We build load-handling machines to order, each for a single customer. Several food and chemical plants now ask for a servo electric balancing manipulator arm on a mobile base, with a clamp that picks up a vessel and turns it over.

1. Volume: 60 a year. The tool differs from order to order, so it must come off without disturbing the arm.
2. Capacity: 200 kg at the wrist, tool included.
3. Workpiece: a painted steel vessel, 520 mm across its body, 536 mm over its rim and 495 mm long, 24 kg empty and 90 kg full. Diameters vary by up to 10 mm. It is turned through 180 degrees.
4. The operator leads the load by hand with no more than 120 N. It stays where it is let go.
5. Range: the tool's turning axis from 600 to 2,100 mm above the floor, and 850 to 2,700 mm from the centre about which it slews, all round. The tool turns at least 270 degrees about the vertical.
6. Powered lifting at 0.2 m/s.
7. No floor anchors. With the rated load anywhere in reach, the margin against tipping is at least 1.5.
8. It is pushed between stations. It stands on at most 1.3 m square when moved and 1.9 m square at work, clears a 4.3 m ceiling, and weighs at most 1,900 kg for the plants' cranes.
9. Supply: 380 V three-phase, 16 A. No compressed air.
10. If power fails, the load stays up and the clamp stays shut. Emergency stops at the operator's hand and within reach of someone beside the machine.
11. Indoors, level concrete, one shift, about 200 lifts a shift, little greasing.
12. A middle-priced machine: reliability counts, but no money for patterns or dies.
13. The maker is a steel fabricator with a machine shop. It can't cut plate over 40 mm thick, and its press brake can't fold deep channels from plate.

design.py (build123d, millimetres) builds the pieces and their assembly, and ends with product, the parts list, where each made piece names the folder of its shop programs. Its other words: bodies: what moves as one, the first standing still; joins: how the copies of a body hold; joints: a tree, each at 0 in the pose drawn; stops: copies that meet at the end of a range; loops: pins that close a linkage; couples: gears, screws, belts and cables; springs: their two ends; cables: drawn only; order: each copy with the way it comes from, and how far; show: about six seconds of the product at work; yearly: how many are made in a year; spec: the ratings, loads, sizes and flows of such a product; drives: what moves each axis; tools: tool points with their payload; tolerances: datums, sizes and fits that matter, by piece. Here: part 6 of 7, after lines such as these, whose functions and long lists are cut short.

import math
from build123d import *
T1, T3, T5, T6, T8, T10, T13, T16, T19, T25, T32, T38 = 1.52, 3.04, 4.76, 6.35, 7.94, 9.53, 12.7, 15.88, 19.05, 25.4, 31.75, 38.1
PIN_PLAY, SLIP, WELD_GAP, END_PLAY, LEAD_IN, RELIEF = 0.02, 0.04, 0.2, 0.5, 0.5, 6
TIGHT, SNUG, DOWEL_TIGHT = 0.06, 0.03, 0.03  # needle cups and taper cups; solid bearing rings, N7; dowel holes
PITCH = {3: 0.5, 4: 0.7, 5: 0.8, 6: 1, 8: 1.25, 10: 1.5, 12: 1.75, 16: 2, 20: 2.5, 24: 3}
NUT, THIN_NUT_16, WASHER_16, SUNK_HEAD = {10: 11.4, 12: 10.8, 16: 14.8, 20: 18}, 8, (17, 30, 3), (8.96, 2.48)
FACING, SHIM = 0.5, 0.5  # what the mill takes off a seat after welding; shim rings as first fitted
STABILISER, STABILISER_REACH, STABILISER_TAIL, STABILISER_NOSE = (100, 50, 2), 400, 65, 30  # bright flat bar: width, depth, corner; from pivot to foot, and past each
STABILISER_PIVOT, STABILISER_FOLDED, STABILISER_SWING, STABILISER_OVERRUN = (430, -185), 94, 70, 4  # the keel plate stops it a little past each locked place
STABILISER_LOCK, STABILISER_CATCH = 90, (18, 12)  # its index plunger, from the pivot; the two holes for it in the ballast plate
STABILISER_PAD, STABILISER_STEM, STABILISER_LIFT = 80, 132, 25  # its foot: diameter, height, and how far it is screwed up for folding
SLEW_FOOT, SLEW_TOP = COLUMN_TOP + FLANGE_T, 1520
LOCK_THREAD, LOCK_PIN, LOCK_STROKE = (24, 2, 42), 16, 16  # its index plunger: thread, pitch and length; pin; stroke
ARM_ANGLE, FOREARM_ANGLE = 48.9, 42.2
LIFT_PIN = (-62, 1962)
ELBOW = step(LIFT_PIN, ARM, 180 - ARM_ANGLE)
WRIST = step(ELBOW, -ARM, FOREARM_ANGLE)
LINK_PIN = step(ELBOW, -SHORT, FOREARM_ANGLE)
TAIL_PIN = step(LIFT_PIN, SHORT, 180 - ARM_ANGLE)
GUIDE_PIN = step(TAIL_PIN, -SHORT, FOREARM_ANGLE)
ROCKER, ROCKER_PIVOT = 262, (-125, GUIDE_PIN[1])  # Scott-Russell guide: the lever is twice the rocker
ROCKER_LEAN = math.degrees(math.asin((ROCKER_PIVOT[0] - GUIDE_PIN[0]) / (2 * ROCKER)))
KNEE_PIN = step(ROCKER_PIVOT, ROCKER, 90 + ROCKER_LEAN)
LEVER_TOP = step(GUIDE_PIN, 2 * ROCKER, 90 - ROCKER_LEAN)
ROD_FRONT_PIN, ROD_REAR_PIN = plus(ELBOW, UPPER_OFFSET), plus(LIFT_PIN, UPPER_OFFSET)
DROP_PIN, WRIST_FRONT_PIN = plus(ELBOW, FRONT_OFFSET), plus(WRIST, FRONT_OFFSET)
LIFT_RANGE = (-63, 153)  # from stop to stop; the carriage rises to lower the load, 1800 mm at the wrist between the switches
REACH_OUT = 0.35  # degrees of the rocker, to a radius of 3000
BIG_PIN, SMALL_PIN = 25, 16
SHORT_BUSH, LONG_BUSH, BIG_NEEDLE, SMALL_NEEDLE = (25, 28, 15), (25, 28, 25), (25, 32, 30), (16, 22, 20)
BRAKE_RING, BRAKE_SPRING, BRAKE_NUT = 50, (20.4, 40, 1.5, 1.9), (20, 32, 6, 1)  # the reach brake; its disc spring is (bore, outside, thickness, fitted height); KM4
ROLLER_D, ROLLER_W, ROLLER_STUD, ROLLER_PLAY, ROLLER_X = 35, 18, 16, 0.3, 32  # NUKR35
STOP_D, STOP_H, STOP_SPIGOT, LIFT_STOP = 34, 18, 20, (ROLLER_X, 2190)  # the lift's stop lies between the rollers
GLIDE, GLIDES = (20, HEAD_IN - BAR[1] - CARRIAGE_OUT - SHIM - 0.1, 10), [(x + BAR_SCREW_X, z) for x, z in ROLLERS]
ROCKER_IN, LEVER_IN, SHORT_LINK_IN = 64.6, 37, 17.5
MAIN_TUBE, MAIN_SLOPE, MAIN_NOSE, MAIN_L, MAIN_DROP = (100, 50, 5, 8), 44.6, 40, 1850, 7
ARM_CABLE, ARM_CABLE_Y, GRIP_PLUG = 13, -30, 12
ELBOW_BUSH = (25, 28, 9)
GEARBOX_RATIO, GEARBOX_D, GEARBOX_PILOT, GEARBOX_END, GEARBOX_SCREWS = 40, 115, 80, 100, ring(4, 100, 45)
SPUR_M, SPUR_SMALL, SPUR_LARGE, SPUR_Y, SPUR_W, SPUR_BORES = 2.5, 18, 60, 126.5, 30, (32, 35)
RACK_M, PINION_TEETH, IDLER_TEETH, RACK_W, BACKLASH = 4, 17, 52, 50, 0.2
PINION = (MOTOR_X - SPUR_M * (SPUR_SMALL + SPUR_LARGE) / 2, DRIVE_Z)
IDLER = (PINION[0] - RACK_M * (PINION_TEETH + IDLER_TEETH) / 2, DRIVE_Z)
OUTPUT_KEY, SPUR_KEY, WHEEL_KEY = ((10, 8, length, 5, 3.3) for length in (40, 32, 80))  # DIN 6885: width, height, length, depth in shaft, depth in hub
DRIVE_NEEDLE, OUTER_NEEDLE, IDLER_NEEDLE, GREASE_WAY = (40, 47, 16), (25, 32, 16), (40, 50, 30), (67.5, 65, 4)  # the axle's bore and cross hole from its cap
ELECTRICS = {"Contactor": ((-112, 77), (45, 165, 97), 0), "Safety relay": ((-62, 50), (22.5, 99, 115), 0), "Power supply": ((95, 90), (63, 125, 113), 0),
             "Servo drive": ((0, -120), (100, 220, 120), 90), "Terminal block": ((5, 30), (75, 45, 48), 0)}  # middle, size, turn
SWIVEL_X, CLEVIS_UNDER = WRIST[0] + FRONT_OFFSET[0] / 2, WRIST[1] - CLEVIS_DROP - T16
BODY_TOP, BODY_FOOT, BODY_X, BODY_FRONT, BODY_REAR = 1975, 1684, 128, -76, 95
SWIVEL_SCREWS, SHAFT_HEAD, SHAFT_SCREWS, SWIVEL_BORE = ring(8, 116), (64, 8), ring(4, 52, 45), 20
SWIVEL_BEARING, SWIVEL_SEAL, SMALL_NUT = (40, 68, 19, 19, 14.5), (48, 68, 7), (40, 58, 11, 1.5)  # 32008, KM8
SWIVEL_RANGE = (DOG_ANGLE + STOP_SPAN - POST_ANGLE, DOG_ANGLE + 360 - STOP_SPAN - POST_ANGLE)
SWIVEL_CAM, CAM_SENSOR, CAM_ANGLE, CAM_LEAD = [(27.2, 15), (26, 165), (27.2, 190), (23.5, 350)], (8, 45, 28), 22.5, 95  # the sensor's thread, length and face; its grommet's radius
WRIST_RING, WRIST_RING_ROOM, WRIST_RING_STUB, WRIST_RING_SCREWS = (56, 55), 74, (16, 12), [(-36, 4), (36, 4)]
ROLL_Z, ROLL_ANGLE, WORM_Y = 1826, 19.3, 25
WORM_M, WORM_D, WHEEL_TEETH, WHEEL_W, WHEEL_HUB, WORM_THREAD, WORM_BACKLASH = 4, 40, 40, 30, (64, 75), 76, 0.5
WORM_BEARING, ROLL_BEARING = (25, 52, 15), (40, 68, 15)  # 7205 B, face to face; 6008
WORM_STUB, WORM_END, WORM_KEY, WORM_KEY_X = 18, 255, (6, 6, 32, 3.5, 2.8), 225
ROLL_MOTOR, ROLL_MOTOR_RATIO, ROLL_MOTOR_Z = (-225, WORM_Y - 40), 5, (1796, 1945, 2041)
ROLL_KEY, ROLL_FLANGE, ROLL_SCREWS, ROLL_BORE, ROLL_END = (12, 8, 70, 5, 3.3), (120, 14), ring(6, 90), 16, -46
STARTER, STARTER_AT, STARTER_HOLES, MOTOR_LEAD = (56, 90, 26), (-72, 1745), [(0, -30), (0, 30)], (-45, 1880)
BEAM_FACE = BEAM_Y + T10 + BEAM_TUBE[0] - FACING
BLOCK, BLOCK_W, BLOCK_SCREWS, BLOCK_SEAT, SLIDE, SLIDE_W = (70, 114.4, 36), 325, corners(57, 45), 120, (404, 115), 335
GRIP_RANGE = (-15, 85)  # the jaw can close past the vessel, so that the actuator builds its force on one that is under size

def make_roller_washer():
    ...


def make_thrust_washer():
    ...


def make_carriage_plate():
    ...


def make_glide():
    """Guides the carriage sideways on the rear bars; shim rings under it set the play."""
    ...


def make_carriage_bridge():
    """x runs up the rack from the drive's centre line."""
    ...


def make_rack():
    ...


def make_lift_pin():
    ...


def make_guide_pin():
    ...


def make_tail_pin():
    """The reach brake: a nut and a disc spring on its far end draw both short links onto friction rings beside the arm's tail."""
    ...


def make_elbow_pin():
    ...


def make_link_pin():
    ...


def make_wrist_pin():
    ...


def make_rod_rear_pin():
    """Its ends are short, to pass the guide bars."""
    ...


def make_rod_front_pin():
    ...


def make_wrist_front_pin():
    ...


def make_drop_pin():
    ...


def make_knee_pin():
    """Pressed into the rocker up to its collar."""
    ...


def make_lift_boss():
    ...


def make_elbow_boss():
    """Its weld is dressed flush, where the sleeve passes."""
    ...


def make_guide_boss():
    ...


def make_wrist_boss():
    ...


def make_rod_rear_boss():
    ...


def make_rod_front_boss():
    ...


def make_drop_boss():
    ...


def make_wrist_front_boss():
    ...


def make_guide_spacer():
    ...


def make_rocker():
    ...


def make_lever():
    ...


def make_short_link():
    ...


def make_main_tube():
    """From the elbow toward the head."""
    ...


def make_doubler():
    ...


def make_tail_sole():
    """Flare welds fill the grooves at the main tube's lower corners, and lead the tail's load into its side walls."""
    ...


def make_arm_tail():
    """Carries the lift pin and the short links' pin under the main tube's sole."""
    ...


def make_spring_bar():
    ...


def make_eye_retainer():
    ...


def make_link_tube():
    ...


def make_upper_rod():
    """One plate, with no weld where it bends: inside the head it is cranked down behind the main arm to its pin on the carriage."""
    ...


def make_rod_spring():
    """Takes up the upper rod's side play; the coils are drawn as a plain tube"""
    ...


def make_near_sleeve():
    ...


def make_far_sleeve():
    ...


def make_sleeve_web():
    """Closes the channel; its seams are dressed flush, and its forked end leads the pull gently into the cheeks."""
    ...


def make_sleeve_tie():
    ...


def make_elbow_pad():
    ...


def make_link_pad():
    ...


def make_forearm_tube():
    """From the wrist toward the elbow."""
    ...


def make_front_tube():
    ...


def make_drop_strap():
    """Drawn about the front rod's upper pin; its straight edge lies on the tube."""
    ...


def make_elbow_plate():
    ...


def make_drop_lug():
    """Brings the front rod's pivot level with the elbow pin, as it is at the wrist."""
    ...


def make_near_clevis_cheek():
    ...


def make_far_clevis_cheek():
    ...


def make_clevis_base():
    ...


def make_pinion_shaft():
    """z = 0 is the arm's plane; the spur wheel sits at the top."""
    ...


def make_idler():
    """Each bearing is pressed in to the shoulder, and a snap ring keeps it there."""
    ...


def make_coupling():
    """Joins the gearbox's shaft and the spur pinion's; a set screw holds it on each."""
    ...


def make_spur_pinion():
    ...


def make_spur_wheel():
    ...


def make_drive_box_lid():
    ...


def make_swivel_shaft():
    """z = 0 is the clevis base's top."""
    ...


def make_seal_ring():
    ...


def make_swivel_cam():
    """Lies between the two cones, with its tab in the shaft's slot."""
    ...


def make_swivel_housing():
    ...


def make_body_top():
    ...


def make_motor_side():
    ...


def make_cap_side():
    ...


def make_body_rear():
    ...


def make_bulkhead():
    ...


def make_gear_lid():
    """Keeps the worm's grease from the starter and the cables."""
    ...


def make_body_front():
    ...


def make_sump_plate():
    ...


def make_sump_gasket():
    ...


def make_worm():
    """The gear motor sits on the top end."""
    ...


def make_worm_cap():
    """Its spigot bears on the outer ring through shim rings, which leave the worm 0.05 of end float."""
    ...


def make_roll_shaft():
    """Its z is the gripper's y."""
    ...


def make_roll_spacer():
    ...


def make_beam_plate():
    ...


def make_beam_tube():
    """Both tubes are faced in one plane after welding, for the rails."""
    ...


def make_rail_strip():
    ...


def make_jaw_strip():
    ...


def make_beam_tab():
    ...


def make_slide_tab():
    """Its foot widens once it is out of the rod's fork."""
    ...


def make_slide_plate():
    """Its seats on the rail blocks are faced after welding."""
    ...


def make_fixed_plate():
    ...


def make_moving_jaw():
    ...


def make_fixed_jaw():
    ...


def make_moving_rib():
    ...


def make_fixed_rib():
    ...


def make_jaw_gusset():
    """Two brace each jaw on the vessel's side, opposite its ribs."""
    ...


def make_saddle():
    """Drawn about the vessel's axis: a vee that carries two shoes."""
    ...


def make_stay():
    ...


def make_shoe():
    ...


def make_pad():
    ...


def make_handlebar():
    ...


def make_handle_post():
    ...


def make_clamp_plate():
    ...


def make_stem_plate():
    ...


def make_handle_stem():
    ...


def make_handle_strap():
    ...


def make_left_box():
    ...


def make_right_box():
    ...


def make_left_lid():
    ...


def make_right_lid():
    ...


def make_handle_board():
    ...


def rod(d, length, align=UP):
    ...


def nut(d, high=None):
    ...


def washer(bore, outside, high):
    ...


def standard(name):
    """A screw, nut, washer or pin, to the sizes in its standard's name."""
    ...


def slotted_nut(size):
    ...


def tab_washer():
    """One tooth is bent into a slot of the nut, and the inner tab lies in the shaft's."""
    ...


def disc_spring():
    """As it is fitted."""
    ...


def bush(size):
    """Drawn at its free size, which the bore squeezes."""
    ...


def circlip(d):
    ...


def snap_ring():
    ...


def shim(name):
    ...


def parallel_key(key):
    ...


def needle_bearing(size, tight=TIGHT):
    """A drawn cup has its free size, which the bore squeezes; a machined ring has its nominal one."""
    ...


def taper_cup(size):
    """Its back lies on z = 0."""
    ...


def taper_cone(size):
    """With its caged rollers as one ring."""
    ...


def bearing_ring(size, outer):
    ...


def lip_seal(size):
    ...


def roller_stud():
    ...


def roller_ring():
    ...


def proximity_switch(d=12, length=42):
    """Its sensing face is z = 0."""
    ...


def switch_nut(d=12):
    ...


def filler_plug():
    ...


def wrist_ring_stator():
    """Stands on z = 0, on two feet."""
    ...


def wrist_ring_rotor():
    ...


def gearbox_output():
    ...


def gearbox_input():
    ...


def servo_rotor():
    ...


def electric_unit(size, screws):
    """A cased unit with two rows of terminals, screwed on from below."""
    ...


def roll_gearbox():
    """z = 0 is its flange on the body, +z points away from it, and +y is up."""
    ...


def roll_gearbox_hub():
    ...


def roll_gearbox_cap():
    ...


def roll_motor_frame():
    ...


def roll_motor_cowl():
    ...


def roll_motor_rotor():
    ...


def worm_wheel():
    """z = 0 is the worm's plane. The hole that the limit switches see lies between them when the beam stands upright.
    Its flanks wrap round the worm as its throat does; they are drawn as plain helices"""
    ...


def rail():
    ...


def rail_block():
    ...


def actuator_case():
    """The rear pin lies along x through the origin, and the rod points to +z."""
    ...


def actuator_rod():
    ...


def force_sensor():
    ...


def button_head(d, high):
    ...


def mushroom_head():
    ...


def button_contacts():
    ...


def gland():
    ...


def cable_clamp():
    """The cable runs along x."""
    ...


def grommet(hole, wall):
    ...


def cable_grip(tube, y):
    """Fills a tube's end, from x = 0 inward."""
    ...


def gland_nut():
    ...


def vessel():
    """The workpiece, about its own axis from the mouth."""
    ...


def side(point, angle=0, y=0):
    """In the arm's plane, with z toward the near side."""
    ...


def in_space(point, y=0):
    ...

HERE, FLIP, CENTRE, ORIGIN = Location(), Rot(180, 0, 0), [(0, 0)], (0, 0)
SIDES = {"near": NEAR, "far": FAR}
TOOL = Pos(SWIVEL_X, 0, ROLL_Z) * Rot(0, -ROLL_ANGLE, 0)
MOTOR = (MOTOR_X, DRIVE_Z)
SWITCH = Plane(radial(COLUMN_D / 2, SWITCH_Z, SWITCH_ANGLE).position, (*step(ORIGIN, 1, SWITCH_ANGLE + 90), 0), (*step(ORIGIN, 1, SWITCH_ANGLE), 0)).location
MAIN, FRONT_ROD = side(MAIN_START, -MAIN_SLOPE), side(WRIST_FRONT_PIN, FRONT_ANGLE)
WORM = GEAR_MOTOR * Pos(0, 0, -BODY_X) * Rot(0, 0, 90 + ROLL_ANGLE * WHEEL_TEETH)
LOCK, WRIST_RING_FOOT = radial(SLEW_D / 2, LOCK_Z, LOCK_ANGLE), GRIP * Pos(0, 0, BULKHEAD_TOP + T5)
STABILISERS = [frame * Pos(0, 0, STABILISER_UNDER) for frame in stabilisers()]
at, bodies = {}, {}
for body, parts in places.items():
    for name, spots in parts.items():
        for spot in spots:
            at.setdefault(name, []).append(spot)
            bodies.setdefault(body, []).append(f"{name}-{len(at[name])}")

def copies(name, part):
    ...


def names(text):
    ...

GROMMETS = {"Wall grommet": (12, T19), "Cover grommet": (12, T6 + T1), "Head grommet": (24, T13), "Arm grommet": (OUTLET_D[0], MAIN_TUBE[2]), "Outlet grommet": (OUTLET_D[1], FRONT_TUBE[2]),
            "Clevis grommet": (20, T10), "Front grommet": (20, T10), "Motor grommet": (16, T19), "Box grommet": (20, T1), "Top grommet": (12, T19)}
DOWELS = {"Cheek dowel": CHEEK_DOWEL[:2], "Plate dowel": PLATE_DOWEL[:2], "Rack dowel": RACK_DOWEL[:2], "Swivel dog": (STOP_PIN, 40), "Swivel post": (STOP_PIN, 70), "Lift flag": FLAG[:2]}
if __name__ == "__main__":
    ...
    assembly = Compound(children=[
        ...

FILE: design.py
        *[spot * part for spot, part in copies("Drive box lid", make_drive_box_lid())],  # Drive box lid
        *[spot * part for spot, part in copies("Drive lid screw", standard("Drive lid screw"))],  # Drive lid screw
        *[spot * part for spot, part in copies("Servo rotor", servo_rotor())],  # Servo rotor
        *[spot * part for spot, part in copies("Gearbox input", gearbox_input())],  # Gearbox input
        *[spot * part for spot, part in copies("Gearbox output", gearbox_output())],  # Gearbox output
        *[spot * part for spot, part in copies("Output key", parallel_key(OUTPUT_KEY))],  # Output key
        *[spot * part for spot, part in copies("Pinion key", parallel_key(SPUR_KEY))],  # Pinion key
        *[spot * part for spot, part in copies("Coupling", make_coupling())],  # Coupling
        *[spot * part for spot, part in copies("Coupling screw", standard("Coupling screw"))],  # Coupling screw
        *[spot * part for spot, part in copies("Spur pinion", make_spur_pinion())],  # Spur pinion
        *[spot * part for spot, part in copies("Pinion shaft", make_pinion_shaft())],  # Pinion shaft
        *[spot * part for spot, part in copies("Wheel key", parallel_key(WHEEL_KEY))],  # Wheel key
        *[spot * part for spot, part in copies("Spur wheel", make_spur_wheel())],  # Spur wheel
        *[spot * part for spot, part in copies("Wheel screw", standard("Wheel screw"))],  # Wheel screw
        *[spot * part for spot, part in copies("Idler", make_idler())],  # Idler
        *[spot * part for spot, part in copies("Idler bearing", needle_bearing(IDLER_NEEDLE, 0))],  # Idler bearing
        *[spot * part for spot, part in copies("Idler circlip", snap_ring())],  # Idler circlip
        *[spot * part for spot, part in copies("Carriage plate", make_carriage_plate())],  # Carriage plate
        *[spot * part for spot, part in copies("Carriage bridge", make_carriage_bridge())],  # Carriage bridge
        *[spot * part for spot, part in copies("Rack", make_rack())],  # Rack
        *[spot * part for spot, part in copies("Rack screw", standard("Rack screw"))],  # Rack screw
        *[spot * part for spot, part in copies("Rack dowel", rod(*DOWELS["Rack dowel"]))],  # Rack dowel
        *[spot * part for spot, part in copies("Glide shim", washer(GLIDE[2] + 0.1, 16, SHIM))],  # Glide shim
        *[spot * part for spot, part in copies("Glide", make_glide())],  # Glide
        *[spot * part for spot, part in copies("Carriage roller stud", roller_stud())],  # Carriage roller stud
        *[spot * part for spot, part in copies("Carriage washer", make_roller_washer())],  # Carriage washer
        *[spot * part for spot, part in copies("Carriage roller nut", nut(ROLLER_STUD))],  # Carriage roller nut
        *[spot * part for spot, part in copies("Lift pin", make_lift_pin())],  # Lift pin
        *[spot * part for spot, part in copies("Lift shim", shim("Lift shim"))],  # Lift shim
        *[spot * part for spot, part in copies("Lift circlip", circlip(BIG_PIN))],  # Lift circlip
        *[spot * part for spot, part in copies("Rod rear pin", make_rod_rear_pin())],  # Rod rear pin
        *[spot * part for spot, part in copies("Rod rear shim", shim("Rod rear shim"))],  # Rod rear shim
        *[spot * part for spot, part in copies("Rod rear circlip", circlip(SMALL_PIN))],  # Rod rear circlip
        *[spot * part for spot, part in copies("Lift flag", rod(*DOWELS["Lift flag"]))],  # Lift flag
        *[spot * part for spot, part in copies("Carriage roller", roller_ring())],  # Carriage roller
        *[spot * part for spot, part in copies("Rocker", make_rocker())],  # Rocker
        *[spot * part for spot, part in copies("Rocker bearing", bush(LONG_BUSH))],  # Rocker bearing
        *[spot * part for spot, part in copies("Knee pin", make_knee_pin())],  # Knee pin
        *[spot * part for spot, part in copies("Knee washer", make_thrust_washer())],  # Knee washer
        *[spot * part for spot, part in copies("Knee circlip", circlip(BIG_PIN))],  # Knee circlip
        *[spot * part for spot, part in copies("Lever", make_lever())],  # Lever
        *[spot * part for spot, part in copies("Lever bearing", bush(SHORT_BUSH))],  # Lever bearing
        *[spot * part for spot, part in copies("Roller washer", make_roller_washer())],  # Roller washer
        *[spot * part for spot, part in copies("Lever roller stud", roller_stud())],  # Lever roller stud
        *[spot * part for spot, part in copies("Lever roller nut", nut(ROLLER_STUD, THIN_NUT_16))],  # Lever roller nut
        *[spot * part for spot, part in copies("Lever roller", roller_ring())],  # Lever roller
        *[spot * part for spot, part in copies("Main tube", make_main_tube())],  # Main tube
        *[spot * part for spot, part in copies("Doubler", make_doubler())],  # Doubler
        *[spot * part for spot, part in copies("Tail sole", make_tail_sole())],  # Tail sole
        *[spot * part for spot, part in copies("Arm tail", make_arm_tail())],  # Arm tail
        *[spot * part for spot, part in copies("Lift boss", make_lift_boss())],  # Lift boss
        *[spot * part for spot, part in copies("Elbow boss", make_elbow_boss())],  # Elbow boss
        *[spot * part for spot, part in copies("Spring bar", make_spring_bar())],  # Spring bar
        *[spot * part for spot, part in copies("Eye retainer", make_eye_retainer())],  # Eye retainer
        *[spot * part for spot, part in copies("Retainer screw", standard("Retainer screw"))],  # Retainer screw
        *[spot * part for spot, part in copies("Main arm bearing", needle_bearing(BIG_NEEDLE))],  # Main arm bearing
        *[spot * part for spot, part in copies("Elbow bearing", bush(LONG_BUSH))],  # Elbow bearing
        *[spot * part for spot, part in copies("Arm cable grip", cable_grip(MAIN_TUBE, ARM_CABLE_Y))],  # Arm cable grip
        *[spot * part for spot, part in copies("Arm grommet", grommet(*GROMMETS["Arm grommet"]))],  # Arm grommet
        *[spot * part for spot, part in copies("Cable clamp", cable_clamp())],  # Cable clamp
        *[spot * part for spot, part in copies("Tail bearing", bush(LONG_BUSH))],  # Tail bearing
        *[spot * part for spot, part in copies("Short link", make_short_link())],  # Short link
        *[spot * part for spot, part in copies("Tail pin", make_tail_pin())],  # Tail pin
        *[spot * part for spot, part in copies("Keeper screw", standard("Keeper screw"))],  # Keeper screw
        *[spot * part for spot, part in copies("Friction ring", washer(BIG_PIN + WELD_GAP, BRAKE_RING, SHORT_LINK_IN - T25 / 2))],  # Friction ring
        *[spot * part for spot, part in copies("Brake spring", disc_spring())],  # Brake spring
        *[spot * part for spot, part in copies("Brake nut", slotted_nut(BRAKE_NUT))],  # Brake nut
        *[spot * part for spot, part in copies("Guide pin", make_guide_pin())],  # Guide pin
        *[spot * part for spot, part in copies("Guide spacer", make_guide_spacer())],  # Guide spacer
        *[spot * part for spot, part in copies("Guide circlip", circlip(BIG_PIN))],  # Guide circlip
        *[spot * part for spot, part in copies("Link tube", make_link_tube())],  # Link tube
        *[spot * part for spot, part in copies("Guide boss", make_guide_boss())],  # Guide boss
        *[spot * part for spot, part in copies("Link boss", make_elbow_boss())],  # Link boss
        *[spot * part for spot, part in copies("Guide bearing", bush(SHORT_BUSH))],  # Guide bearing
        *[spot * part for spot, part in copies("Link bearing", bush(LONG_BUSH))],  # Link bearing
        *[spot * part for spot, part in copies("Upper rod", make_upper_rod())],  # Upper rod
        *[spot * part for spot, part in copies("Rod spring", make_rod_spring())],  # Rod spring
        *[spot * part for spot, part in copies("Rod rear boss", make_rod_rear_boss())],  # Rod rear boss
        *[spot * part for spot, part in copies("Rod front boss", make_rod_front_boss())],  # Rod front boss
        *[spot * part for spot, part in copies("Rod bearing", needle_bearing(SMALL_NEEDLE))],  # Rod bearing
        *[spot * part for spot, part in copies("Near sleeve", make_near_sleeve())],  # Near sleeve
        *[spot * part for spot, part in copies("Far sleeve", make_far_sleeve())],  # Far sleeve
        *[spot * part for spot, part in copies("Sleeve web", make_sleeve_web())],  # Sleeve web
        *[spot * part for spot, part in copies("Sleeve tie", make_sleeve_tie())],  # Sleeve tie
        *[spot * part for spot, part in copies("Elbow pad", make_elbow_pad())],  # Elbow pad
        *[spot * part for spot, part in copies("Link pad", make_link_pad())],  # Link pad
        *[spot * part for spot, part in copies("Forearm tube", make_forearm_tube())],  # Forearm tube
        *[spot * part for spot, part in copies("Wrist boss", make_wrist_boss())],  # Wrist boss
        *[spot * part for spot, part in copies("Wrist bearing", needle_bearing(BIG_NEEDLE))],  # Wrist bearing
        *[spot * part for spot, part in copies("Elbow pin", make_elbow_pin())],  # Elbow pin
        *[spot * part for spot, part in copies("Elbow shim", shim("Elbow shim"))],  # Elbow shim
        *[spot * part for spot, part in copies("Elbow circlip", circlip(BIG_PIN))],  # Elbow circlip
        *[spot * part for spot, part in copies("Link pin", make_link_pin())],  # Link pin
        *[spot * part for spot, part in copies("Link shim", shim("Link shim"))],  # Link shim
        *[spot * part for spot, part in copies("Link circlip", circlip(BIG_PIN))],  # Link circlip
        *[spot * part for spot, part in copies("Elbow plate", make_elbow_plate())],  # Elbow plate
        *[spot * part for spot, part in copies("Elbow bush", bush(ELBOW_BUSH))],  # Elbow bush
        *[spot * part for spot, part in copies("Drop lug", make_drop_lug())],  # Drop lug
        *[spot * part for spot, part in copies("Lug screw", standard("Lug screw"))],  # Lug screw
        *[spot * part for spot, part in copies("Lug dowel", standard("Lug dowel"))],  # Lug dowel
        *[spot * part for spot, part in copies("Drop pin", make_drop_pin())],  # Drop pin
        *[spot * part for spot, part in copies("Drop shim", shim("Drop shim"))],  # Drop shim
        *[spot * part for spot, part in copies("Drop circlip", circlip(SMALL_PIN))],  # Drop circlip
        *[spot * part for spot, part in copies("Rod front pin", make_rod_front_pin())],  # Rod front pin
        *[spot * part for spot, part in copies("Rod front shim", shim("Rod front shim"))],  # Rod front shim
        *[spot * part for spot, part in copies("Rod front circlip", circlip(SMALL_PIN))],  # Rod front circlip
        *[spot * part for spot, part in copies("Front tube", make_front_tube())],  # Front tube
        *[spot * part for spot, part in copies("Outlet grommet", grommet(*GROMMETS["Outlet grommet"]))],  # Outlet grommet
        *[spot * part for spot, part in copies("Drop boss", make_drop_boss())],  # Drop boss
        *[spot * part for spot, part in copies("Drop strap", make_drop_strap())],  # Drop strap
        *[spot * part for spot, part in copies("Wrist front boss", make_wrist_front_boss())],  # Wrist front boss
        *[spot * part for spot, part in copies("Front rod bearing", needle_bearing(SMALL_NEEDLE))],  # Front rod bearing
        *[spot * part for spot, part in copies("Near clevis cheek", make_near_clevis_cheek())],  # Near clevis cheek
        *[spot * part for spot, part in copies("Far clevis cheek", make_far_clevis_cheek())],  # Far clevis cheek
        *[spot * part for spot, part in copies("Clevis grommet", grommet(*GROMMETS["Clevis grommet"]))],  # Clevis grommet
        *[spot * part for spot, part in copies("Clevis base", make_clevis_base())],  # Clevis base
        *[spot * part for spot, part in copies("Swivel dog", rod(*DOWELS["Swivel dog"]))],  # Swivel dog
        *[spot * part for spot, part in copies("Wrist pin", make_wrist_pin())],  # Wrist pin
        *[spot * part for spot, part in copies("Wrist shim", shim("Wrist shim"))],  # Wrist shim
        *[spot * part for spot, part in copies("Wrist circlip", circlip(BIG_PIN))],  # Wrist circlip
        *[spot * part for spot, part in copies("Wrist front pin", make_wrist_front_pin())],  # Wrist front pin
        *[spot * part for spot, part in copies("Wrist front shim", shim("Wrist front shim"))],  # Wrist front shim
        *[spot * part for spot, part in copies("Wrist front circlip", circlip(SMALL_PIN))],  # Wrist front circlip
        *[spot * part for spot, part in copies("Swivel shaft", make_swivel_shaft())],  # Swivel shaft
        *[spot * part for spot, part in copies("Shaft screw", standard("Shaft screw"))],  # Shaft screw
        *[spot * part for spot, part in copies("Seal ring", make_seal_ring())],  # Seal ring
        *[spot * part for spot, part in copies("Swivel cone", taper_cone(SWIVEL_BEARING))],  # Swivel cone
        *[spot * part for spot, part in copies("Swivel cam", make_swivel_cam())],  # Swivel cam
        *[spot * part for spot, part in copies("Tab washer", tab_washer())],  # Tab washer
        *[spot * part for spot, part in copies("Swivel nut", slotted_nut(SMALL_NUT))],  # Swivel nut
        *[spot * part for spot, part in copies("Drive sleeve", washer(WRIST_RING_STUB[0] - WELD_GAP, SWIVEL_BORE + WELD_GAP, WRIST_RING_STUB[1] - 1))],  # Drive sleeve
        *[spot * part for spot, part in copies("Wrist ring rotor", wrist_ring_rotor())],  # Wrist ring rotor
        *[spot * part for spot, part in copies("Swivel housing", make_swivel_housing())],  # Swivel housing
        *[spot * part for spot, part in copies("Swivel cup", taper_cup(SWIVEL_BEARING))],  # Swivel cup
        *[spot * part for spot, part in copies("Swivel seal", lip_seal(SWIVEL_SEAL))],  # Swivel seal
        *[spot * part for spot, part in copies("Swivel post", rod(*DOWELS["Swivel post"]))],  # Swivel post
        *[spot * part for spot, part in copies("Swivel screw", standard("Swivel screw"))],  # Swivel screw
        *[spot * part for spot, part in copies("Swivel sensor", proximity_switch(*CAM_SENSOR[:2]))],  # Swivel sensor
        *[spot * part for spot, part in copies("Swivel sensor nut", switch_nut(CAM_SENSOR[0]))],  # Swivel sensor nut
        *[spot * part for spot, part in copies("Top grommet", grommet(*GROMMETS["Top grommet"]))],  # Top grommet
        *[spot * part for spot, part in copies("Wrist ring stator", wrist_ring_stator())],  # Wrist ring stator
        *[spot * part for spot, part in copies("Wrist ring screw", standard("Wrist ring screw"))],  # Wrist ring screw
        *[spot * part for spot, part in copies("Body top", make_body_top())],  # Body top
        *[spot * part for spot, part in copies("Motor side", make_motor_side())],  # Motor side
        *[spot * part for spot, part in copies("Cap side", make_cap_side())],  # Cap side
        *[spot * part for spot, part in copies("Body rear", make_body_rear())],  # Body rear
        *[spot * part for spot, part in copies("Bulkhead", make_bulkhead())],  # Bulkhead
        *[spot * part for spot, part in copies("Gear lid", make_gear_lid())],  # Gear lid
        *[spot * part for spot, part in copies("Filler plug", filler_plug())],  # Filler plug
        *[spot * part for spot, part in copies("Roll switch", proximity_switch())],  # Roll switch
        *[spot * part for spot, part in copies("Roll switch nut", switch_nut())],  # Roll switch nut
        *[spot * part for spot, part in copies("Roll bearing outer", bearing_ring(ROLL_BEARING, True))],  # Roll bearing outer
        *[spot * part for spot, part in copies("Worm bearing outer", bearing_ring(WORM_BEARING, True))],  # Worm bearing outer
        *[spot * part for spot, part in copies("Worm shim", washer(42, WORM_BEARING[1] - TIGHT, SHIM))],  # Worm shim
        *[spot * part for spot, part in copies("Worm cap", make_worm_cap())],  # Worm cap
        *[spot * part for spot, part in copies("Worm cap screw", standard("Worm cap screw"))],  # Worm cap screw
        *[spot * part for spot, part in copies("Roll gearbox", roll_gearbox())],  # Roll gearbox
        *[spot * part for spot, part in copies("Roll gearbox cap", roll_gearbox_cap())],  # Roll gearbox cap
        *[spot * part for spot, part in copies("Roll motor", roll_motor_frame())],  # Roll motor
        *[spot * part for spot, part in copies("Roll motor cowl", roll_motor_cowl())],  # Roll motor cowl
        *[spot * part for spot, part in copies("Gear motor bolt", standard("Gear motor bolt"))],  # Gear motor bolt
        *[spot * part for spot, part in copies("Sump gasket", make_sump_gasket())],  # Sump gasket
        *[spot * part for spot, part in copies("Sump plate", make_sump_plate())],  # Sump plate
        *[spot * part for spot, part in copies("Sump screw", standard("Sump screw"))],  # Sump screw
        *[spot * part for spot, part in copies("Body front", make_body_front())],  # Body front
        *[spot * part for spot, part in copies("Front screw", standard("Front screw"))],  # Front screw
        *[spot * part for spot, part in copies("Front grommet", grommet(*GROMMETS["Front grommet"]))],  # Front grommet
        *[spot * part for spot, part in copies("Motor grommet", grommet(*GROMMETS["Motor grommet"]))],  # Motor grommet
        *[spot * part for spot, part in copies("Box grommet", grommet(*GROMMETS["Box grommet"]))],  # Box grommet
        *[spot * part for spot, part in copies("Starter", electric_unit(STARTER, STARTER_HOLES))],  # Starter
        *[spot * part for spot, part in copies("Starter screw", standard("Starter screw"))],  # Starter screw
        *[spot * part for spot, part in copies("Force sensor", force_sensor())],  # Force sensor
        *[spot * part for spot, part in copies("Sensor screw", standard("Sensor screw"))],  # Sensor screw
        *[spot * part for spot, part in copies("Handle strap", make_handle_strap())],  # Handle strap
        *[spot * part for spot, part in copies("Strap screw", standard("Strap screw"))],  # Strap screw
        *[spot * part for spot, part in copies("Handle stem", make_handle_stem())],  # Handle stem
        *[spot * part for spot, part in copies("Stem plate", make_stem_plate())],  # Stem plate
        *[spot * part for spot, part in copies("Handle post", make_handle_post())],  # Handle post
        *[spot * part for spot, part in copies("Handlebar", make_handlebar())],  # Handlebar
        *[spot * part for spot, part in copies("Clamp plate", make_clamp_plate())],  # Clamp plate
        *[spot * part for spot, part in copies("Handle screw", standard("Handle screw"))],  # Handle screw
        *[spot * part for spot, part in copies("Left box", make_left_box())],  # Left box
        *[spot * part for spot, part in copies("Right box", make_right_box())],  # Right box
        *[spot * part for spot, part in copies("Box screw", standard("Box screw"))],  # Box screw
        *[spot * part for spot, part in copies("Gland", gland())],  # Gland
        *[spot * part for spot, part in copies("Gland nut", gland_nut())],  # Gland nut
        *[spot * part for spot, part in copies("Standoff", standard("Standoff"))],  # Standoff
        *[spot * part for spot, part in copies("Handle board", make_handle_board())],  # Handle board
        *[spot * part for spot, part in copies("Board screw", standard("Board screw"))],  # Board screw
        *[spot * part for spot, part in copies("Left lid", make_left_lid())],  # Left lid
        *[spot * part for spot, part in copies("Right lid", make_right_lid())],  # Right lid
        *[spot * part for spot, part in copies("Lid screw", standard("Lid screw"))],  # Lid screw
        *[spot * part for spot, part in copies("Stop button", mushroom_head())],  # Stop button
        *[spot * part for spot, part in copies("Stop contacts", button_contacts())],  # Stop contacts
        *[spot * part for spot, part in copies("Flush button", button_head(22.5, 6))],  # Flush button
        *[spot * part for spot, part in copies("Flush contacts", button_contacts())],  # Flush contacts
        *[spot * part for spot, part in copies("Raised button", button_head(24, 24))],  # Raised button
        *[spot * part for spot, part in copies("Raised contacts", button_contacts())],  # Raised contacts
        *[spot * part for spot, part in copies("Roll rotor", roll_motor_rotor())],  # Roll rotor
        *[spot * part for spot, part in copies("Worm", make_worm())],  # Worm
        *[spot * part for spot, part in copies("Worm bearing inner", bearing_ring(WORM_BEARING, False))],  # Worm bearing inner

        *[spot * part for spot, part in copies("Worm key", parallel_key(WORM_KEY))],  # Worm key
        *[spot * part for spot, part in copies("Roll gearbox hub", roll_gearbox_hub())],  # Roll gearbox hub
        *[spot * part for spot, part in copies("Roll shaft", make_roll_shaft())],  # Roll shaft
        *[spot * part for spot, part in copies("Roll bearing inner", bearing_ring(ROLL_BEARING, False))],  # Roll bearing inner
        *[spot * part for spot, part in copies("Rear spacer", make_roll_spacer())],  # Rear spacer
        *[spot * part for spot, part in copies("Front spacer", make_roll_spacer())],  # Front spacer
        *[spot * part for spot, part in copies("Roll shim", shim("Roll shim"))],  # Roll shim
        *[spot * part for spot, part in copies("Roll key", parallel_key(ROLL_KEY))],  # Roll key
        *[spot * part for spot, part in copies("Worm wheel", worm_wheel())],  # Worm wheel
        *[spot * part for spot, part in copies("Roll nut", slotted_nut(SMALL_NUT))],  # Roll nut
        *[spot * part for spot, part in copies("Beam plate", make_beam_plate())],  # Beam plate
        *[spot * part for spot, part in copies("Beam screw", standard("Beam screw"))],  # Beam screw
        *[spot * part for spot, part in copies("Beam tube", make_beam_tube())],  # Beam tube
        *[spot * part for spot, part in copies("Beam tab", make_beam_tab())],  # Beam tab
        *[spot * part for spot, part in copies("Rail strip", make_rail_strip())],  # Rail strip
        *[spot * part for spot, part in copies("Jaw strip", make_jaw_strip())],  # Jaw strip
        *[spot * part for spot, part in copies("Rail", rail())],  # Rail
        *[spot * part for spot, part in copies("Rail screw", standard("Rail screw"))],  # Rail screw
        *[spot * part for spot, part in copies("Actuator", actuator_case())],  # Actuator
        *[spot * part for spot, part in copies("Rear eye bolt", standard("Rear eye bolt"))],  # Rear eye bolt
        *[spot * part for spot, part in copies("Rear eye nut", standard("Rear eye nut"))],  # Rear eye nut
        *[spot * part for spot, part in copies("Fixed plate", make_fixed_plate())],  # Fixed plate
        *[spot * part for spot, part in copies("Fixed plate screw", standard("Fixed plate screw"))],  # Fixed plate screw
        *[spot * part for spot, part in copies("Fixed jaw", make_fixed_jaw())],  # Fixed jaw
        *[spot * part for spot, part in copies("Fixed rib", make_fixed_rib())],  # Fixed rib
        *[spot * part for spot, part in copies("Fixed saddle", make_saddle())],  # Fixed saddle
        *[spot * part for spot, part in copies("Fixed stay", make_stay())],  # Fixed stay
        *[spot * part for spot, part in copies("Fixed stay bolt", standard("Fixed stay bolt"))],  # Fixed stay bolt
        *[spot * part for spot, part in copies("Fixed stay nut", standard("Fixed stay nut"))],  # Fixed stay nut
        *[spot * part for spot, part in copies("Fixed shoe", make_shoe())],  # Fixed shoe
        *[spot * part for spot, part in copies("Fixed pad", make_pad())],  # Fixed pad
        *[spot * part for spot, part in copies("Vessel", vessel())],  # Vessel
        *[spot * part for spot, part in copies("Rail block", rail_block())],  # Rail block
        *[spot * part for spot, part in copies("Slide plate", make_slide_plate())],  # Slide plate
        *[spot * part for spot, part in copies("Block screw", standard("Block screw"))],  # Block screw
        *[spot * part for spot, part in copies("Slide tab", make_slide_tab())],  # Slide tab
        *[spot * part for spot, part in copies("Actuator rod", actuator_rod())],  # Actuator rod
        *[spot * part for spot, part in copies("Front eye bolt", standard("Front eye bolt"))],  # Front eye bolt
        *[spot * part for spot, part in copies("Front eye nut", standard("Front eye nut"))],  # Front eye nut
        *[spot * part for spot, part in copies("Moving jaw", make_moving_jaw())],  # Moving jaw
        *[spot * part for spot, part in copies("Moving rib", make_moving_rib())],  # Moving rib
        *[spot * part for spot, part in copies("Moving saddle", make_saddle())],  # Moving saddle
        *[spot * part for spot, part in copies("Moving stay", make_stay())],  # Moving stay
        *[spot * part for spot, part in copies("Moving stay bolt", standard("Moving stay bolt"))],  # Moving stay bolt
        *[spot * part for spot, part in copies("Moving stay nut", standard("Moving stay nut"))],  # Moving stay nut
        *[spot * part for spot, part in copies("Moving shoe", make_shoe())],  # Moving shoe
        *[spot * part for spot, part in copies("Moving pad", make_pad())],  # Moving pad
        *[spot * part for spot, part in copies("Jaw gusset", make_jaw_gusset())],  # Jaw gusset
    ])


def every(text):
    """Copies by name: all of "Lever", or the one "Lever-2"."""
    return [copy for name in names(text) for copy in ([f"{name}-{k}" for k in range(1, len(at[name]) + 1)] if name in at else [name])]


def spot_of(copy):
    name, k = copy.rsplit("-", 1)
    return at[name][int(k) - 1]


def way_of(spot, local=(0, 0, 1)):
    return [round(v, 4) + 0 for v in (spot * Pos(local)).position - spot.position]


def point_of(spot, *local):
    return [round(v, 2) + 0 for v in (spot * Pos(*local)).position]


def join(kind, first, second):
    """Each of the first with the nearest of the second."""
    return [[a, min(every(second), key=lambda b: (spot_of(a).position - spot_of(b).position).length), kind] for a in every(first)]


def join_all(kind, first, second):
    return [[a, b, kind] for a in every(first) for b in every(second)]


def share(text, k):
    """The near (1) or the far (2) half of these copies."""
    return ", ".join(copy for name in names(text) for copy in every(name)[(k - 1) * len(at[name]) // 2:k * len(at[name]) // 2])


def put(text, way=None, travel=100, **more):
    return [{"put": every(text), **({"from": way, "travel": travel} if way else {}), **more}]


def in_turn(text, way, travel):
    return [move for copy in every(text) for move in put(copy, way, travel)]


def fit(text, travel=45, way=1):
    """Each copy comes in along its own z; those that come the same way, in one step."""
    ways = {}
    for copy in every(text):
        ways.setdefault((copy.rsplit("-", 1)[0], *way_of(spot_of(copy), (0, 0, way))), []).append(copy)
    return [{"put": copies, "from": list(key[1:]), "travel": travel} for key, copies in ways.items()]


def thread_in(text, travel, way):
    """From the side, where there is no room along the axis: way gives that move for a copy's spot."""
    return [{"put": [copy], "path": [[travel * v for v in way_of(spot_of(copy))], way(spot_of(copy))]} for copy in every(text)]


def from_outside(spot):
    return [round(spot.position.X), round(spot.position.Y), 0]


def press_in(text, travel=25):
    return fit(text, travel, -1)


def group(name, steps, way=None, travel=100):
    return [{"group": name, "steps": steps}] + put(f"@{name}", way, travel)


def hinge(name, parent, child, point, axis=None, **more):
    return {"name": name, "type": "hinge", "on": parent, "moves": child, "at": in_space(point) if isinstance(point, tuple) else [round(v, 3) for v in point], "axis": axis or Y, **more}


def pinned(first, second, point, **more):
    return {"between": [first, second], "at": in_space(point), "axis": Y, **more}


def stabiliser_joints(k, frame):
    arm, pin, jack = f"stabiliser {k}", f"stabiliser pin {k}", f"stabiliser jack {k}"
    return [hinge(arm, "base", arm, frame.position, BELOW, range=list(STABILISER_RANGE), after={pin: LOCK_STROKE}, holds_by=[f"Stabiliser pin-{k}", "Ballast plate-1"]),
            {"name": pin, "type": "slide", "on": arm, "moves": pin, "at": point_of(frame, STABILISER_LOCK, 0, 0), "axis": BELOW, "range": [0, LOCK_STROKE],
             "holds_by": [f"Stabiliser pin-{k}", f"Stabiliser lock-{k}"]},  # by the plunger's own spring and rest notch
            {"name": jack, "type": "screw", "on": arm, "moves": jack, "at": point_of(frame, STABILISER_REACH, 0, 0), "axis": BELOW, "pitch": PITCH[20],
             "range": [0, JACK_DOWN]}]  # down to the floor; its lock nut goes with it, and is then run up again by hand


def all_stabilisers(joint, value):
    return {f"{joint} {k}": value for k in range(1, 5)}


STABILISER_RANGE, JACK_DOWN = (-STABILISER_OVERRUN, STABILISER_SWING + STABILISER_OVERRUN), 360 * STABILISER_LIFT / PITCH[20]
X, Y, Z = [1, 0, 0], [0, 1, 0], [0, 0, 1]
FRONT, TOWARD, BELOW = [-1, 0, 0], [0, -1, 0], [0, 0, -1]
ALONG_BEAM, ACROSS_BEAM = way_of(TOOL), way_of(TOOL, X)
OFF_FOREARM = way_of(side(ORIGIN, FOREARM_ANGLE), Y)

joins = [
    *join_all("weld", "Deck plate", "Ballast plate, Push handle, Push gusset"), *join_all("weld", "Push gusset", "Push handle"),
    *join("weld", "Keel plate", "Ballast plate"),
    *join_all("weld", "Column tube", "Foot flange, Top flange, Column gusset"), *join_all("weld", "Column gusset", "Foot flange"),
    *join("press", "Slew cup", "Slew housing"), *join("press", "Slew seal", "Slew cover"), *join_all("press", "Stay bush", "Slip ring stator, Stay screw"),
    *[entry for k, name in enumerate(("Near", "Far"), 1) for entry in join("weld", share("Mount bar, Lift stop", k), f"{name} head plate")
      + join("press", share("Plate dowel", k), f"{name} head plate") + join("press", share("Cheek dowel", k), f"{name} cheek")],
    ["Drive ear-1", "Near wall-1", "weld"], ["Drive ear-2", "Far wall-1", "weld"],
    *join("weld", "Lock boss", "Near head plate"), *join("snap", "Reach pin", "Reach lock"),  # the pin stays in its rest notch while the machine works
    *join_all("weld", "Near wall, Far wall", "Drive lid, Rear wall"), *join_all("weld", "Brace", "Rear wall"), ["Brace-1", "Drive lid-1", "weld"], ["Brace-2", "Near wall-1", "weld"],
    *join_all("weld", "Cover band", "Cover flange, Cover face"), *join("weld", "Switch lug", "Top plate"), *join("glue", "Cabinet seal", "Cabinet lid"),
    ["Pinion bearing-1", "Cartridge-1", "press"], ["Pinion bearing-2", "Far wall-1", "press"], *join("press", "Idler bearing", "Idler"), *join("press", "Outrigger bearing", "Outrigger"),
    *join("weld", "Carriage plate", "Carriage bridge"), *join_all("press", "Rack dowel", "Rack, Carriage bridge"), *join("press", "Lift flag", "Carriage plate-2"),
    *[[f"Glide-{k}", f"Carriage plate-{(k + 1) // 2}", "press"] for k in range(1, 5)],
    *join("press", "Rocker bearing, Knee pin", "Rocker"), *join("press", "Lever bearing", "Lever"),
    *join("weld", "Doubler, Tail sole, Elbow boss, Spring bar", "Main tube"), *join("weld", "Tail sole, Lift boss", "Arm tail"),
    *join("press", "Main arm bearing", "Lift boss"), *join("press", "Elbow bearing", "Elbow boss"), *join("press", "Tail bearing", "Arm tail"),
    *join("weld", "Guide boss, Link boss", "Link tube"), *join("press", "Guide bearing, Link bearing", "Guide boss, Link boss"),
    *join("weld", "Rod front boss, Rod rear boss", "Upper rod"), *join("press", "Rod bearing", "Rod rear boss, Rod front boss"),
    *join("weld", "Sleeve web, Sleeve tie, Elbow pad-1, Link pad-1", "Near sleeve"), *join("weld", "Sleeve web, Sleeve tie, Elbow pad-2, Link pad-2", "Far sleeve"),
    *join("weld", "Sleeve web, Sleeve tie, Wrist boss", "Forearm tube"), *join("press", "Wrist bearing", "Wrist boss"),
    *join("press", "Elbow bush", "Elbow plate"), *join("press", "Lug dowel", "Drop lug"), *join("weld", "Drop lug", "Elbow plate"),
    *join("weld", "Drop boss, Drop strap, Wrist front boss", "Front tube"), *join("weld", "Drop strap", "Drop boss"), *join("press", "Front rod bearing", "Drop boss, Wrist front boss"),
    *join("weld", "Near clevis cheek, Far clevis cheek", "Clevis base"), *join("press", "Swivel dog", "Clevis base"),
    *join("press", "Swivel cup, Swivel seal, Swivel post", "Swivel housing"), *join_all("press", "Drive sleeve", "Swivel shaft, Wrist ring rotor"),
    *join_all("weld", "Motor side, Cap side", "Body top, Body rear, Bulkhead, Gear lid"), *join("weld", "Body top, Gear lid", "Body rear"), *join("weld", "Gear lid", "Bulkhead"),
    *join("press", "Worm bearing inner", "Worm"), ["Worm bearing outer-1", "Cap side-1", "press"], ["Worm bearing outer-2", "Motor side-1", "press"],
    ["Roll bearing outer-1", "Bulkhead-1", "press"], ["Roll bearing outer-2", "Body rear-1", "press"],
    *join("weld", "Handle strap, Stem plate", "Handle stem"), *join("weld", "Handle post", "Handlebar"), *join("press", "Standoff", "Right box"),
    *join("weld", "Beam tube, Beam tab", "Beam plate"), *join("weld", "Fixed jaw, Fixed rib, " + share("Jaw gusset", 1), "Fixed plate"),
    *join("weld", "Moving jaw, Slide tab, " + share("Jaw gusset", 2), "Slide plate"), *join("weld", "Jaw gusset", "Fixed jaw, Moving jaw"),
    *[entry for kind in ("Fixed", "Moving") for entry in join("weld", f"{kind} rib, {kind} saddle", f"{kind} jaw")
      + join_all("weld", f"{kind} shoe", f"{kind} saddle") + join("glue", f"{kind} pad", f"{kind} shoe")],
    *join("snap", "Small cover plug, Large cover plug", "Cover face"), *join("press", "Arm cable grip", "Main tube"),
    *[entry for grommet, wall in (("Wall grommet", "Near wall"), ("Cover grommet", "Cover face"), ("Head grommet", "Far head plate"), ("Arm grommet", "Main tube"), ("Clevis grommet", "Far clevis cheek"),
                                  ("Outlet grommet", "Front tube"), ("Front grommet", "Body front"), ("Motor grommet", "Motor side"), ("Box grommet", "Left box, Right box"), ("Top grommet", "Body top"))
      for entry in join("snap", grommet, wall)],
    *join_all("rests", "Vessel", "Fixed pad"),  # the moving jaw clamps it there
    *join("snap", "Axle circlip", "Rocker axle"), *join("snap", "Idler circlip", "Idler"),
    *[entry for kind in names("Lift, Knee, Guide, Elbow, Link, Wrist, Rod rear, Rod front, Drop, Wrist front") for entry in join("snap", f"{kind} circlip", f"{kind} pin")],
]

joints = [
    hinge("slew", "base", "head", (0, SLEW_TOP), Z, holds_by="hand"),
    {"name": "slew lock", "type": "slide", "on": "base", "moves": "lock pin", "at": point_of(LOCK, 0, 0, 0), "axis": way_of(LOCK, BELOW), "range": [0, LOCK_STROKE]},
    {"name": "lift", "type": "slide", "on": "head", "moves": "carriage", "at": in_space(LIFT_STOP), "axis": Z, "range": list(LIFT_RANGE),
     "after": {"reach": 0}},  # with the arm drawn in, the angle switch ends the lift sooner
    hinge("reach", "head", "near rocker", ROCKER_PIVOT, range=[-REACH_OUT, round(ROCKER_LEAN, 2)], after={"lift": 110},  # with the roll axis over 1300 high, the rod buffer ends it sooner
          holds_by=["Friction ring-1", "Arm tail-1"]),
    hinge("near knee", "near rocker", "near lever", KNEE_PIN),
    hinge("far reach", "head", "far rocker", ROCKER_PIVOT),
    hinge("far knee", "far rocker", "far lever", KNEE_PIN),
    hinge("shoulder", "carriage", "main arm", LIFT_PIN),
    hinge("elbow", "main arm", "forearm", ELBOW),
    hinge("wrist", "forearm", "clevis", WRIST),
    hinge("tail", "main arm", "short links", TAIL_PIN),
    hinge("link", "forearm", "lower link", LINK_PIN),
    hinge("leveller", "forearm", "elbow plates", ELBOW),
    hinge("rod foot", "carriage", "upper rod", ROD_REAR_PIN),
    hinge("rod head", "elbow plates", "front rod", DROP_PIN),
    hinge("swivel", "clevis", "gripper", (SWIVEL_X, BODY_TOP), Z, range=[round(a, 2) for a in SWIVEL_RANGE], after={"roll": ROLL_ANGLE + 90}, holds_by="hand"),  # an upright beam meets the forearm sooner, and the cam stops the roll there
    hinge("roll", "gripper", "beam", (SWIVEL_X, ROLL_Z), range=[ROLL_ANGLE - 90, ROLL_ANGLE + 90]),
    {"name": "grip", "type": "slide", "on": "beam", "moves": "slide", "at": point_of(TOOL, 0, BEAM_FACE, SLIDE_W), "axis": ALONG_BEAM, "range": list(GRIP_RANGE)},
    hinge("idler", "head", "idler", IDLER),
    hinge("pinion", "head", "pinion", PINION),
    hinge("gearbox output", "head", "gearbox output", MOTOR),
    hinge("servo rotor", "head", "servo rotor", MOTOR),
    hinge("worm", "gripper", "worm", WORM.position, X),
    hinge("roll rotor", "gripper", "roll rotor", at["Roll rotor"][0].position, Z),
    *[hinge(f"carriage roller {k}", "carriage", f"carriage roller {k}", spot.position) for k, spot in enumerate(at["Carriage roller"], 1)],
    *[hinge(f"{name} lever roller", f"{name} lever", f"{name} lever roller", spot.position) for name, spot in zip(SIDES, at["Lever roller"])],
    *[hinge(f"castor {k}", "base", f"castor {k}", spot.position, Z) for k, spot in enumerate(at["Castor fork"], 1)],
    *[hinge(f"castor wheel {k}", f"castor {k}", f"castor wheel {k}", spot.position) for k, spot in enumerate(at["Castor wheel"], 1)],
    *[joint for k, frame in enumerate(STABILISERS, 1) for joint in stabiliser_joints(k, frame)],
]

loops = [
    *[pinned("head", f"{name} lever roller", LEVER_TOP, type="slot", along=Z) for name in SIDES],
    *[pinned(link, "short links", GUIDE_PIN) for link in ("near lever", "far lever", "lower link")],
    pinned("upper rod", "elbow plates", ROD_FRONT_PIN),
    pinned("front rod", "clevis", WRIST_FRONT_PIN),
]

couples = [
    {"follows": "idler", "drive": "lift", "ratio": 360 / (math.pi * RACK_M * IDLER_TEETH), "between": ["Idler-1", "Rack-1"]},
    {"follows": "pinion", "drive": "idler", "ratio": -IDLER_TEETH / PINION_TEETH, "between": ["Pinion shaft-1", "Idler-1"]},
    {"follows": "gearbox output", "drive": "pinion", "ratio": -SPUR_LARGE / SPUR_SMALL, "between": ["Spur pinion-1", "Spur wheel-1"]},
    {"follows": "servo rotor", "drive": "gearbox output", "ratio": GEARBOX_RATIO, "between": ["Gearbox input-1", "Gearbox output-1"], "unit": True},
    {"follows": "worm", "drive": "roll", "ratio": WHEEL_TEETH, "between": ["Worm-1", "Worm wheel-1"]},
    {"follows": "roll rotor", "drive": "worm", "ratio": ROLL_MOTOR_RATIO, "between": ["Roll rotor-1", "Roll gearbox hub-1"], "unit": True},
]

stops = [
    {"joint": "lift", "at": LIFT_RANGE[0], "between": ["Carriage roller-2", "Lift stop-1"]},
    {"joint": "lift", "at": LIFT_RANGE[1], "between": ["Carriage roller-1", "Lift stop-1"]},
    {"joint": "reach", "at": -REACH_OUT, "between": ["Lever roller-1", "Stop ring-2"]},
    {"joint": "reach", "at": round(ROCKER_LEAN, 2), "between": ["Rocker-1", "Stop ring-1"]},
    *[{"joint": "swivel", "at": round(a, 2), "between": ["Swivel post-1", "Swivel dog-1"]} for a in SWIVEL_RANGE],
    *[{"joint": "slew lock", "at": end, "between": ["Lock pin-1", "Slew lock-1"]} for end in (0, LOCK_STROKE)],
    *[{"joint": f"stabiliser {k}", "at": end, "between": [f"Stabiliser-{k}", "Keel plate-1"]} for k in range(1, 5) for end in STABILISER_RANGE],
    *[{"joint": f"stabiliser pin {k}", "at": end, "between": [f"Stabiliser pin-{k}", f"Stabiliser lock-{k}"]} for k in range(1, 5) for end in (0, LOCK_STROKE)],
]


def stabiliser_steps(k):
    jack = group(f"stabiliser jack {k}", [*put(f"Stabiliser stem-{k}, Stabiliser pad-{k}"), *press_in(f"Stabiliser nut-{k}", 100)], BELOW, 60)
    return [*group(f"stabiliser {k}", [*put(f"Stabiliser-{k}"), *put(f"Stabiliser lock-{k}, Stabiliser pin-{k}", BELOW, 70), *jack], BELOW, 60),
            *press_in(f"Stabiliser sleeve-{k}", 60), *fit(f"Stabiliser bolt-{k}", 100)]


def head_side(k, name, way):
    inside = [-v for v in way]
    return group(f"{name} head side", [
        *put(f"{name.title()} head plate"), *(fit("Lock boss", 50) if k == 1 else []), *put(f"Mount bar-{k}", X, 50), *fit(share("Lift stop, Plate dowel, Guide bar, Lever track, Guide bar screw, Track screw", k), 50),
        *fit(share("Stop ring, Stop post, Stop screw, Spring anchor, Rocker axle, Rocker washer, Axle screw", k), 60),
        *put(share("Lever roller stud, Lever roller", k), inside, 45), *fit(share("Track lip, Lip screw", k)), *press_in(f"Roller washer-{k}", 40)], TOWARD, 300)


def cheek_side(k, name, way):
    return [*group(f"{name} cheek", [*put(f"{name.title()} cheek"), *fit(share("Cheek dowel", k))], way), *fit(share("Yoke screw", k))]


def lever_side(k, name, way):
    return [*group(f"{name} lever", [*put(f"Lever-{k}"), *fit(share("Lever bearing", k))], way, 150),
            *group(f"{name} rocker", [*put(f"Rocker-{k}"), *fit(share("Rocker bearing, Knee pin", k)), *press_in(f"Knee washer-{k}", 30)], way, 100)]


def elbow_side(k, name, way):
    return group(f"{name} elbow plate", [*put(f"Elbow plate-{k}"), *fit(f"Elbow bush-{k}"), *put(f"Drop lug-{k}", [-v for v in way], 30), *fit(f"Lug dowel-{k}, Lug screw-{k}")], way, 80)


def jaw_steps(k, kind, way):
    inside = [-v for v in way]
    return [*put(f"{kind} jaw", Y, 50), *put(f"{kind} rib", way, 60), *put(share("Jaw gusset", k), inside, 100), *put(f"{kind} saddle", inside, 150), *put(f"{kind} stay", inside, 150),
            *press_in(f"{kind} shoe"), *fit(f"{kind} stay bolt", 120), *fit(f"{kind} stay nut", 20), *press_in(f"{kind} pad")]


def lid_steps(name, buttons, contacts):
    return group(f"{name} lid", [*put(f"{name.title()} lid"), *put(buttons, TOWARD, 30), *put(contacts, Y, 30)], TOWARD, 70)


LEFT_FLUSH = ", ".join(f"Flush {{0}}-{k}" for k in range(1, 5))
order = [
    *put("Ballast plate"), *put("Keel plate", BELOW, 100), *put("Deck plate", Z), *put("Push handle", Z), *put("Push gusset", FRONT),
    *put("Castor plate, Castor fork, Castor wheel", BELOW, 30), *fit("Castor bolt", 25),
    *[move for k in range(1, 5) for move in group(f"foot {k}", [*put(f"Foot stem-{k}, Foot pad-{k}"), *press_in(f"Foot nut-{k}", 100)], BELOW, 80)],
    *[move for k in range(1, 5) for move in stabiliser_steps(k)],
    *put("Column plate", Z), *fit("Plate screw"), *fit("Stud"), *fit("Stud lock nut", 130),
    *group("column", [*put("Foot flange"), *fit("Jack nut"), *fit("Jack bolt", 120), *put("Column tube", Z), *put("Column gusset", Z, 1000), *put("Top flange", Z), *fit("Mains inlet"),
                      *put("Main switch, Switch handle", way_of(SWITCH), 30), *fit("Switch screw", 15)], Z),
    *thread_in("Stud washer, Stud nut, Dome nut", 40, from_outside),
    *group("slew", [
        *put("Slew housing"), *fit("Slew cup", 60), *fit("Grease nipple"),
        *group("spindle", [*put("Spindle"), *put("Slew cone-2", BELOW, 240)], Z, 260), *put("Slew cone-1", BELOW, 80), *put("Grease ring", BELOW, 60), *in_turn("Slew nut", BELOW, 60),
        *group("slew cover", [*put("Slew cover"), *fit("Slew seal")], Z, 320), *fit("Slew cover screw"), *put("Slew lock, Lock pin", way_of(LOCK), 60),
        *put("Slip ring rotor, Slip ring stator", BELOW, 30), *fit("Slip ring screw", 15), *fit("Stay bush", 25)], Z, 160),
    *thread_in("Slew screw", 40, from_outside), *fit("Stay screw"),
    *in_turn("Yoke plate-1, Yoke sleeve, Yoke shim, Yoke plate-2, Yoke nut", Z, 200), *cheek_side(2, "far", Y),
    *head_side(2, "far", Y), *fit(share("Cheek screw", 2)), *fit("Lift switch, Lift switch nut, Reach switch, Reach switch nut, Head grommet"),
    *group("linkage", [
        *put("Carriage bridge"), *put("Carriage plate-1", TOWARD), *put("Carriage plate-2", Y), *put("Rack", X), *fit("Rack dowel, Rack screw, Glide shim, Glide, Lift flag"),
        *[move for k, spot in enumerate(at["Carriage roller"], 1) for move in put(f"Carriage roller stud-{k}, Carriage roller-{k}", way_of(spot), 45)], *fit("Carriage washer, Carriage roller nut", 25),
        *group("upper rod", [*put("Upper rod"), *put("Rod rear boss, Rod front boss", TOWARD, 130), *press_in("Rod bearing"), *fit("Rod spring", 35)], FRONT, 200),
        *fit("Rod rear pin", 160), *fit("Rod rear shim, Rod rear circlip", 10),
        *group("main arm", [*put("Main tube"), *put("Tail sole", BELOW), *put("Doubler-1", TOWARD), *put("Doubler-2", Y), *put("Arm tail", BELOW), *put("Lift boss, Elbow boss, Spring bar", TOWARD, 200),
                            *press_in("Main arm bearing, Elbow bearing", 35), *fit("Tail bearing"), *put("Arm cable grip", way_of(MAIN, X), 20), *fit("Arm grommet, Cable clamp-1", 15)], FRONT, 200),
        *fit("Lift pin", 160), *fit("Lift shim, Lift circlip", 10),
        *group("brake pin", [*put("Short link-1"), *fit("Tail pin", 70), *fit("Keeper screw-1", 15), *fit("Friction ring-1", 60)], TOWARD, 70),
        *press_in("Friction ring-2", 30), *put("Short link-2", Y), *fit("Brake spring, Brake nut", 15),
        *group("lower link", [*put("Link tube"), *put("Guide boss, Link boss", TOWARD, 60), *press_in("Guide bearing, Link bearing", 30)], FRONT, 80),
        *fit("Guide pin", 130), *fit("Guide spacer"), *lever_side(1, "near", TOWARD), *lever_side(2, "far", Y), *fit("Guide circlip", 10), *thread_in("Knee circlip", 5, lambda spot: [-150, 0, -150])], TOWARD, 350),
    *group("top plate", [*put("Top plate"), *put("Switch lug", BELOW), *fit("Rod buffer, Angle switch, Angle switch nut")], Z, 150), *put("Rear tie", TOWARD), *head_side(1, "near", TOWARD), *fit("Head screw"),
    *thread_in("Lever roller nut", 11, lambda spot: [0, 0, 120]), *thread_in("Axle circlip", 5, lambda spot: [0, 0, -120]),
    *cheek_side(1, "near", TOWARD), *fit(share("Cheek screw", 1)), *put("Reach lock, Reach pin", TOWARD, 60),
    *group("lift drive", [
        *put("Near wall"), *put("Rear wall", X), *put("Far wall", Y), *put("Drive lid", Z), *put("Brace", TOWARD), *put("Drive ear", FRONT),
        *fit("Cabinet gland", 12),
        *group("idler", [*put("Idler"), *press_in("Idler bearing", 35), *fit("Idler circlip", 10)], FRONT, 260), *fit("Wall grommet"), *fit("Idler axle", 130), *fit("Idler screw, Idler nipple"), *fit("Pinion bearing-2"), *fit("Pinion shaft", 130),
        *group("cartridge", [*put("Cartridge"), *fit("Pinion bearing-1")], TOWARD, 140), *fit("Cartridge screw"),
        *put("Gearbox, Gearbox output, Gearbox input", Y, 180), *fit("Gearbox screw"), *fit("Output key, Wheel key", 12), *fit("Coupling", 60),
        *group("spur pinion", [*put("Spur pinion"), *fit("Pinion key", 12)], TOWARD, 60), *fit("Spur wheel", 110), *thread_in("Coupling screw, Wheel screw", 70, lambda spot: [0, -150, 0]), *fit("Pillar"),
        *group("outrigger", [*put("Outrigger"), *fit("Outrigger bearing")], TOWARD, 30), *fit("Pillar screw", 135), *put("Servo, Servo rotor", Y, 60), *fit("Servo screw"),
        *put("Drive floor", BELOW), *fit("Floor screw"), *put("Cabinet", X, 20), *fit(", ".join(ELECTRICS) + ", Unit screw, Earth lug-1, Earth screw-1", 120),
        *group("cabinet lid", [*put("Cabinet lid"), *fit("Cabinet seal", 20)], X, 30), *fit("Cabinet screw", 10)], X, 120),
    *put("Drive shim", Z, 300), *fit("Mount screw"),
    *group("gear cover", [*put("Cover flange"), *put("Cover band", TOWARD), *put("Cover face", TOWARD), *fit("Small cover plug, Large cover plug")], TOWARD, 130), *fit("Cover screw", 15),
